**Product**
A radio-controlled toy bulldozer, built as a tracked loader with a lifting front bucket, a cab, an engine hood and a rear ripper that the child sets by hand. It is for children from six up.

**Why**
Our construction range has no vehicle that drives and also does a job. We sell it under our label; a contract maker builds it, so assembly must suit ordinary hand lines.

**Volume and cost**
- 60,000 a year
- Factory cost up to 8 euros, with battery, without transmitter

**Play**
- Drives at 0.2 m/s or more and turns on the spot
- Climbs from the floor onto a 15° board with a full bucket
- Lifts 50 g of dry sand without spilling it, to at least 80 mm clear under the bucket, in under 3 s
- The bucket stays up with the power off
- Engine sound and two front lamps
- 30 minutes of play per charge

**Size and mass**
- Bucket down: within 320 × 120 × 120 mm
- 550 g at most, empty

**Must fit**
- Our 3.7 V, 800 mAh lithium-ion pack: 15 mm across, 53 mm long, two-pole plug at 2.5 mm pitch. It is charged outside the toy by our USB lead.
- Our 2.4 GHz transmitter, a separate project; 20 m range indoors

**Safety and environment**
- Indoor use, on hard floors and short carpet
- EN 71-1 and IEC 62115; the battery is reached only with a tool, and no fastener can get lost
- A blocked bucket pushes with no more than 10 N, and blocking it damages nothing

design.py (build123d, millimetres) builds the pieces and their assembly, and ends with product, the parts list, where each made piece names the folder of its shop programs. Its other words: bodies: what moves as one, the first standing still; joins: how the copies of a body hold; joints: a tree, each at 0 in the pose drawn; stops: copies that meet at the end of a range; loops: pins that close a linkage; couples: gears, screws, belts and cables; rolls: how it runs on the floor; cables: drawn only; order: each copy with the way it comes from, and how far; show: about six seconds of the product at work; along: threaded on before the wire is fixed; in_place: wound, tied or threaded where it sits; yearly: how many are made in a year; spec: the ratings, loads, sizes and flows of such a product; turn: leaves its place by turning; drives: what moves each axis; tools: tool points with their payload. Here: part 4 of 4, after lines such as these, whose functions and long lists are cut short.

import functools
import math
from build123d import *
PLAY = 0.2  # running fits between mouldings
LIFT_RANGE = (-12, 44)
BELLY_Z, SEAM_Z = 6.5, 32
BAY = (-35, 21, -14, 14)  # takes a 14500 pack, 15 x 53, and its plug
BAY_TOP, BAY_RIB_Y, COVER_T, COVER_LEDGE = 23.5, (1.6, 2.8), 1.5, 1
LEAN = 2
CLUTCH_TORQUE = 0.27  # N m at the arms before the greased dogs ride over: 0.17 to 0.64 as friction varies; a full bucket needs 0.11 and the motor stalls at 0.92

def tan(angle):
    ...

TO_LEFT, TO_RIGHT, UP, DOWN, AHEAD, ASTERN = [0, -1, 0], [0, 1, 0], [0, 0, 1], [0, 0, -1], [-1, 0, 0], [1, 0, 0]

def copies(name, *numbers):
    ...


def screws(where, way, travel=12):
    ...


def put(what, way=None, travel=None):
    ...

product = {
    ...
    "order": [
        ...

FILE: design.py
        {"group": "lift gearbox", "steps": [
            put("Lift case right-1"), put(copies("Lift gear pin", 1, 2, 3), TO_LEFT, 30),
            *[put(part, TO_LEFT, 35) for part in ("Lift sector-1", "@clutch", "@lift motor", "Worm wheel-1", "Lift gear-1", "Lift case left-1")], screws("lift case", TO_LEFT, 25)]},
        put("@lift gearbox", UP, 60), screws("lift feet", UP, 45), {"put": ["Receiver board-1"], "path": [[1, 0, 0], [0, 0, 30]]}, screws("board", UP, 20),
        {"group": "lamps", "steps": [put("Window insert-1"), put(copies("Lamp", 1, 2), ASTERN, 8)]},
        {"group": "body", "steps": [put("Body-1"), put("@lamps", DOWN, 75), put("Cab floor-1", DOWN, 60), screws("cab floor", DOWN, 45), {"put": ["Exhaust-1"], "path": [[0, 0, 4], [15, 0, 0]]},
                                    put("Grab rail-1", [0, -1, tan(LEAN)], 10), put("Grab rail-2", [0, 1, tan(LEAN)], 10), put("Tilt rod-1", UP, 15), put("Short pin-1", TO_LEFT, 35)]},
        put("@body", UP, 60), screws("body", DOWN, 50),
        {"group": "ripper", "steps": [put("Ripper beam-1"), put("Ripper arm-1", TO_LEFT, 10), put("Ripper arm-2", TO_RIGHT, 10)]},
        put("Friction ring-1", TO_LEFT, 5), put("Friction ring-2", TO_RIGHT, 5), put("@ripper", ASTERN, 15), put("Short pin-5", TO_LEFT, 12), put("Short pin-6", TO_RIGHT, 12),
        {"group": "left arm", "steps": [put("Lift arm left-1"), put("Arm rail-1", TO_RIGHT, 10)]},
        {"group": "right arm", "steps": [put("Lift arm right-1"), put("Arm rail-2", TO_LEFT, 10)]},
        {"group": "loader", "steps": [put("Crossbar-1"), put("Tilt lever-1", AHEAD, 30), put("Long pin-1", TO_LEFT, 30), put("Tilt link-1", AHEAD, 15), put("Short pin-3", TO_LEFT, 30),
                                      put("@left arm", TO_LEFT, 15), put("@right arm", TO_RIGHT, 15), put("Bucket-1", AHEAD, 25),
                                      put(["Long pin-2", "Short pin-4"], TO_LEFT, 60), put("Long pin-3", TO_RIGHT, 45)]},
        {"group": "lift shaft", "steps": [put("Lift shaft-1"), put("Lift screw-1", TO_LEFT, 12)]},
        # The arms' pilots seat in the cowl's slots. The squares line up with the sector run to its lower stop and the teeth on the bench; here they are fitted as drawn
        put("@loader", AHEAD, 80), put("@lift shaft", TO_LEFT, 55), put("Lift screw-2", TO_RIGHT, 12), put("Short pin-2", TO_LEFT, 30),
        {"group": "connector", "steps": [put("Battery socket-1"), put("Battery plug-1", AHEAD, 10)]}, put("@connector", DOWN, 15), put("Battery pack-1", DOWN, 25),
        {"put": ["Battery cover-1"], "turn": {"at": [BAY[1] + COVER_LEDGE - PLAY, 0, BELLY_Z], "axis": TO_LEFT, "angle": 20}, "path": [[-0.8, 0, -0.3], [0, 0, -15]]},
        put("Cover screw-1", DOWN, 12),  # its thread is wound through the cover's hole once, and stays behind it
    ],
    "show": [
        {"light": True, "move": {"lift": LIFT_RANGE[0]}, "seconds": 0.6}, {"move": {"roll": 200}, "seconds": 1.2}, {"move": {"lift": LIFT_RANGE[1]}, "seconds": 1.9},
        {"move": {"roll": 0}, "seconds": 1.2}, {"move": {"lift": 0}, "seconds": 1.5},
    ],
    "spec": {
        "size": [280, 105, 106],
        "grams": 450,
        "volts": 3.7, "run_hours": 0.5,
        "loads": [{"joint": "lift", "newton_metres": CLUTCH_TORQUE}],
    },
}
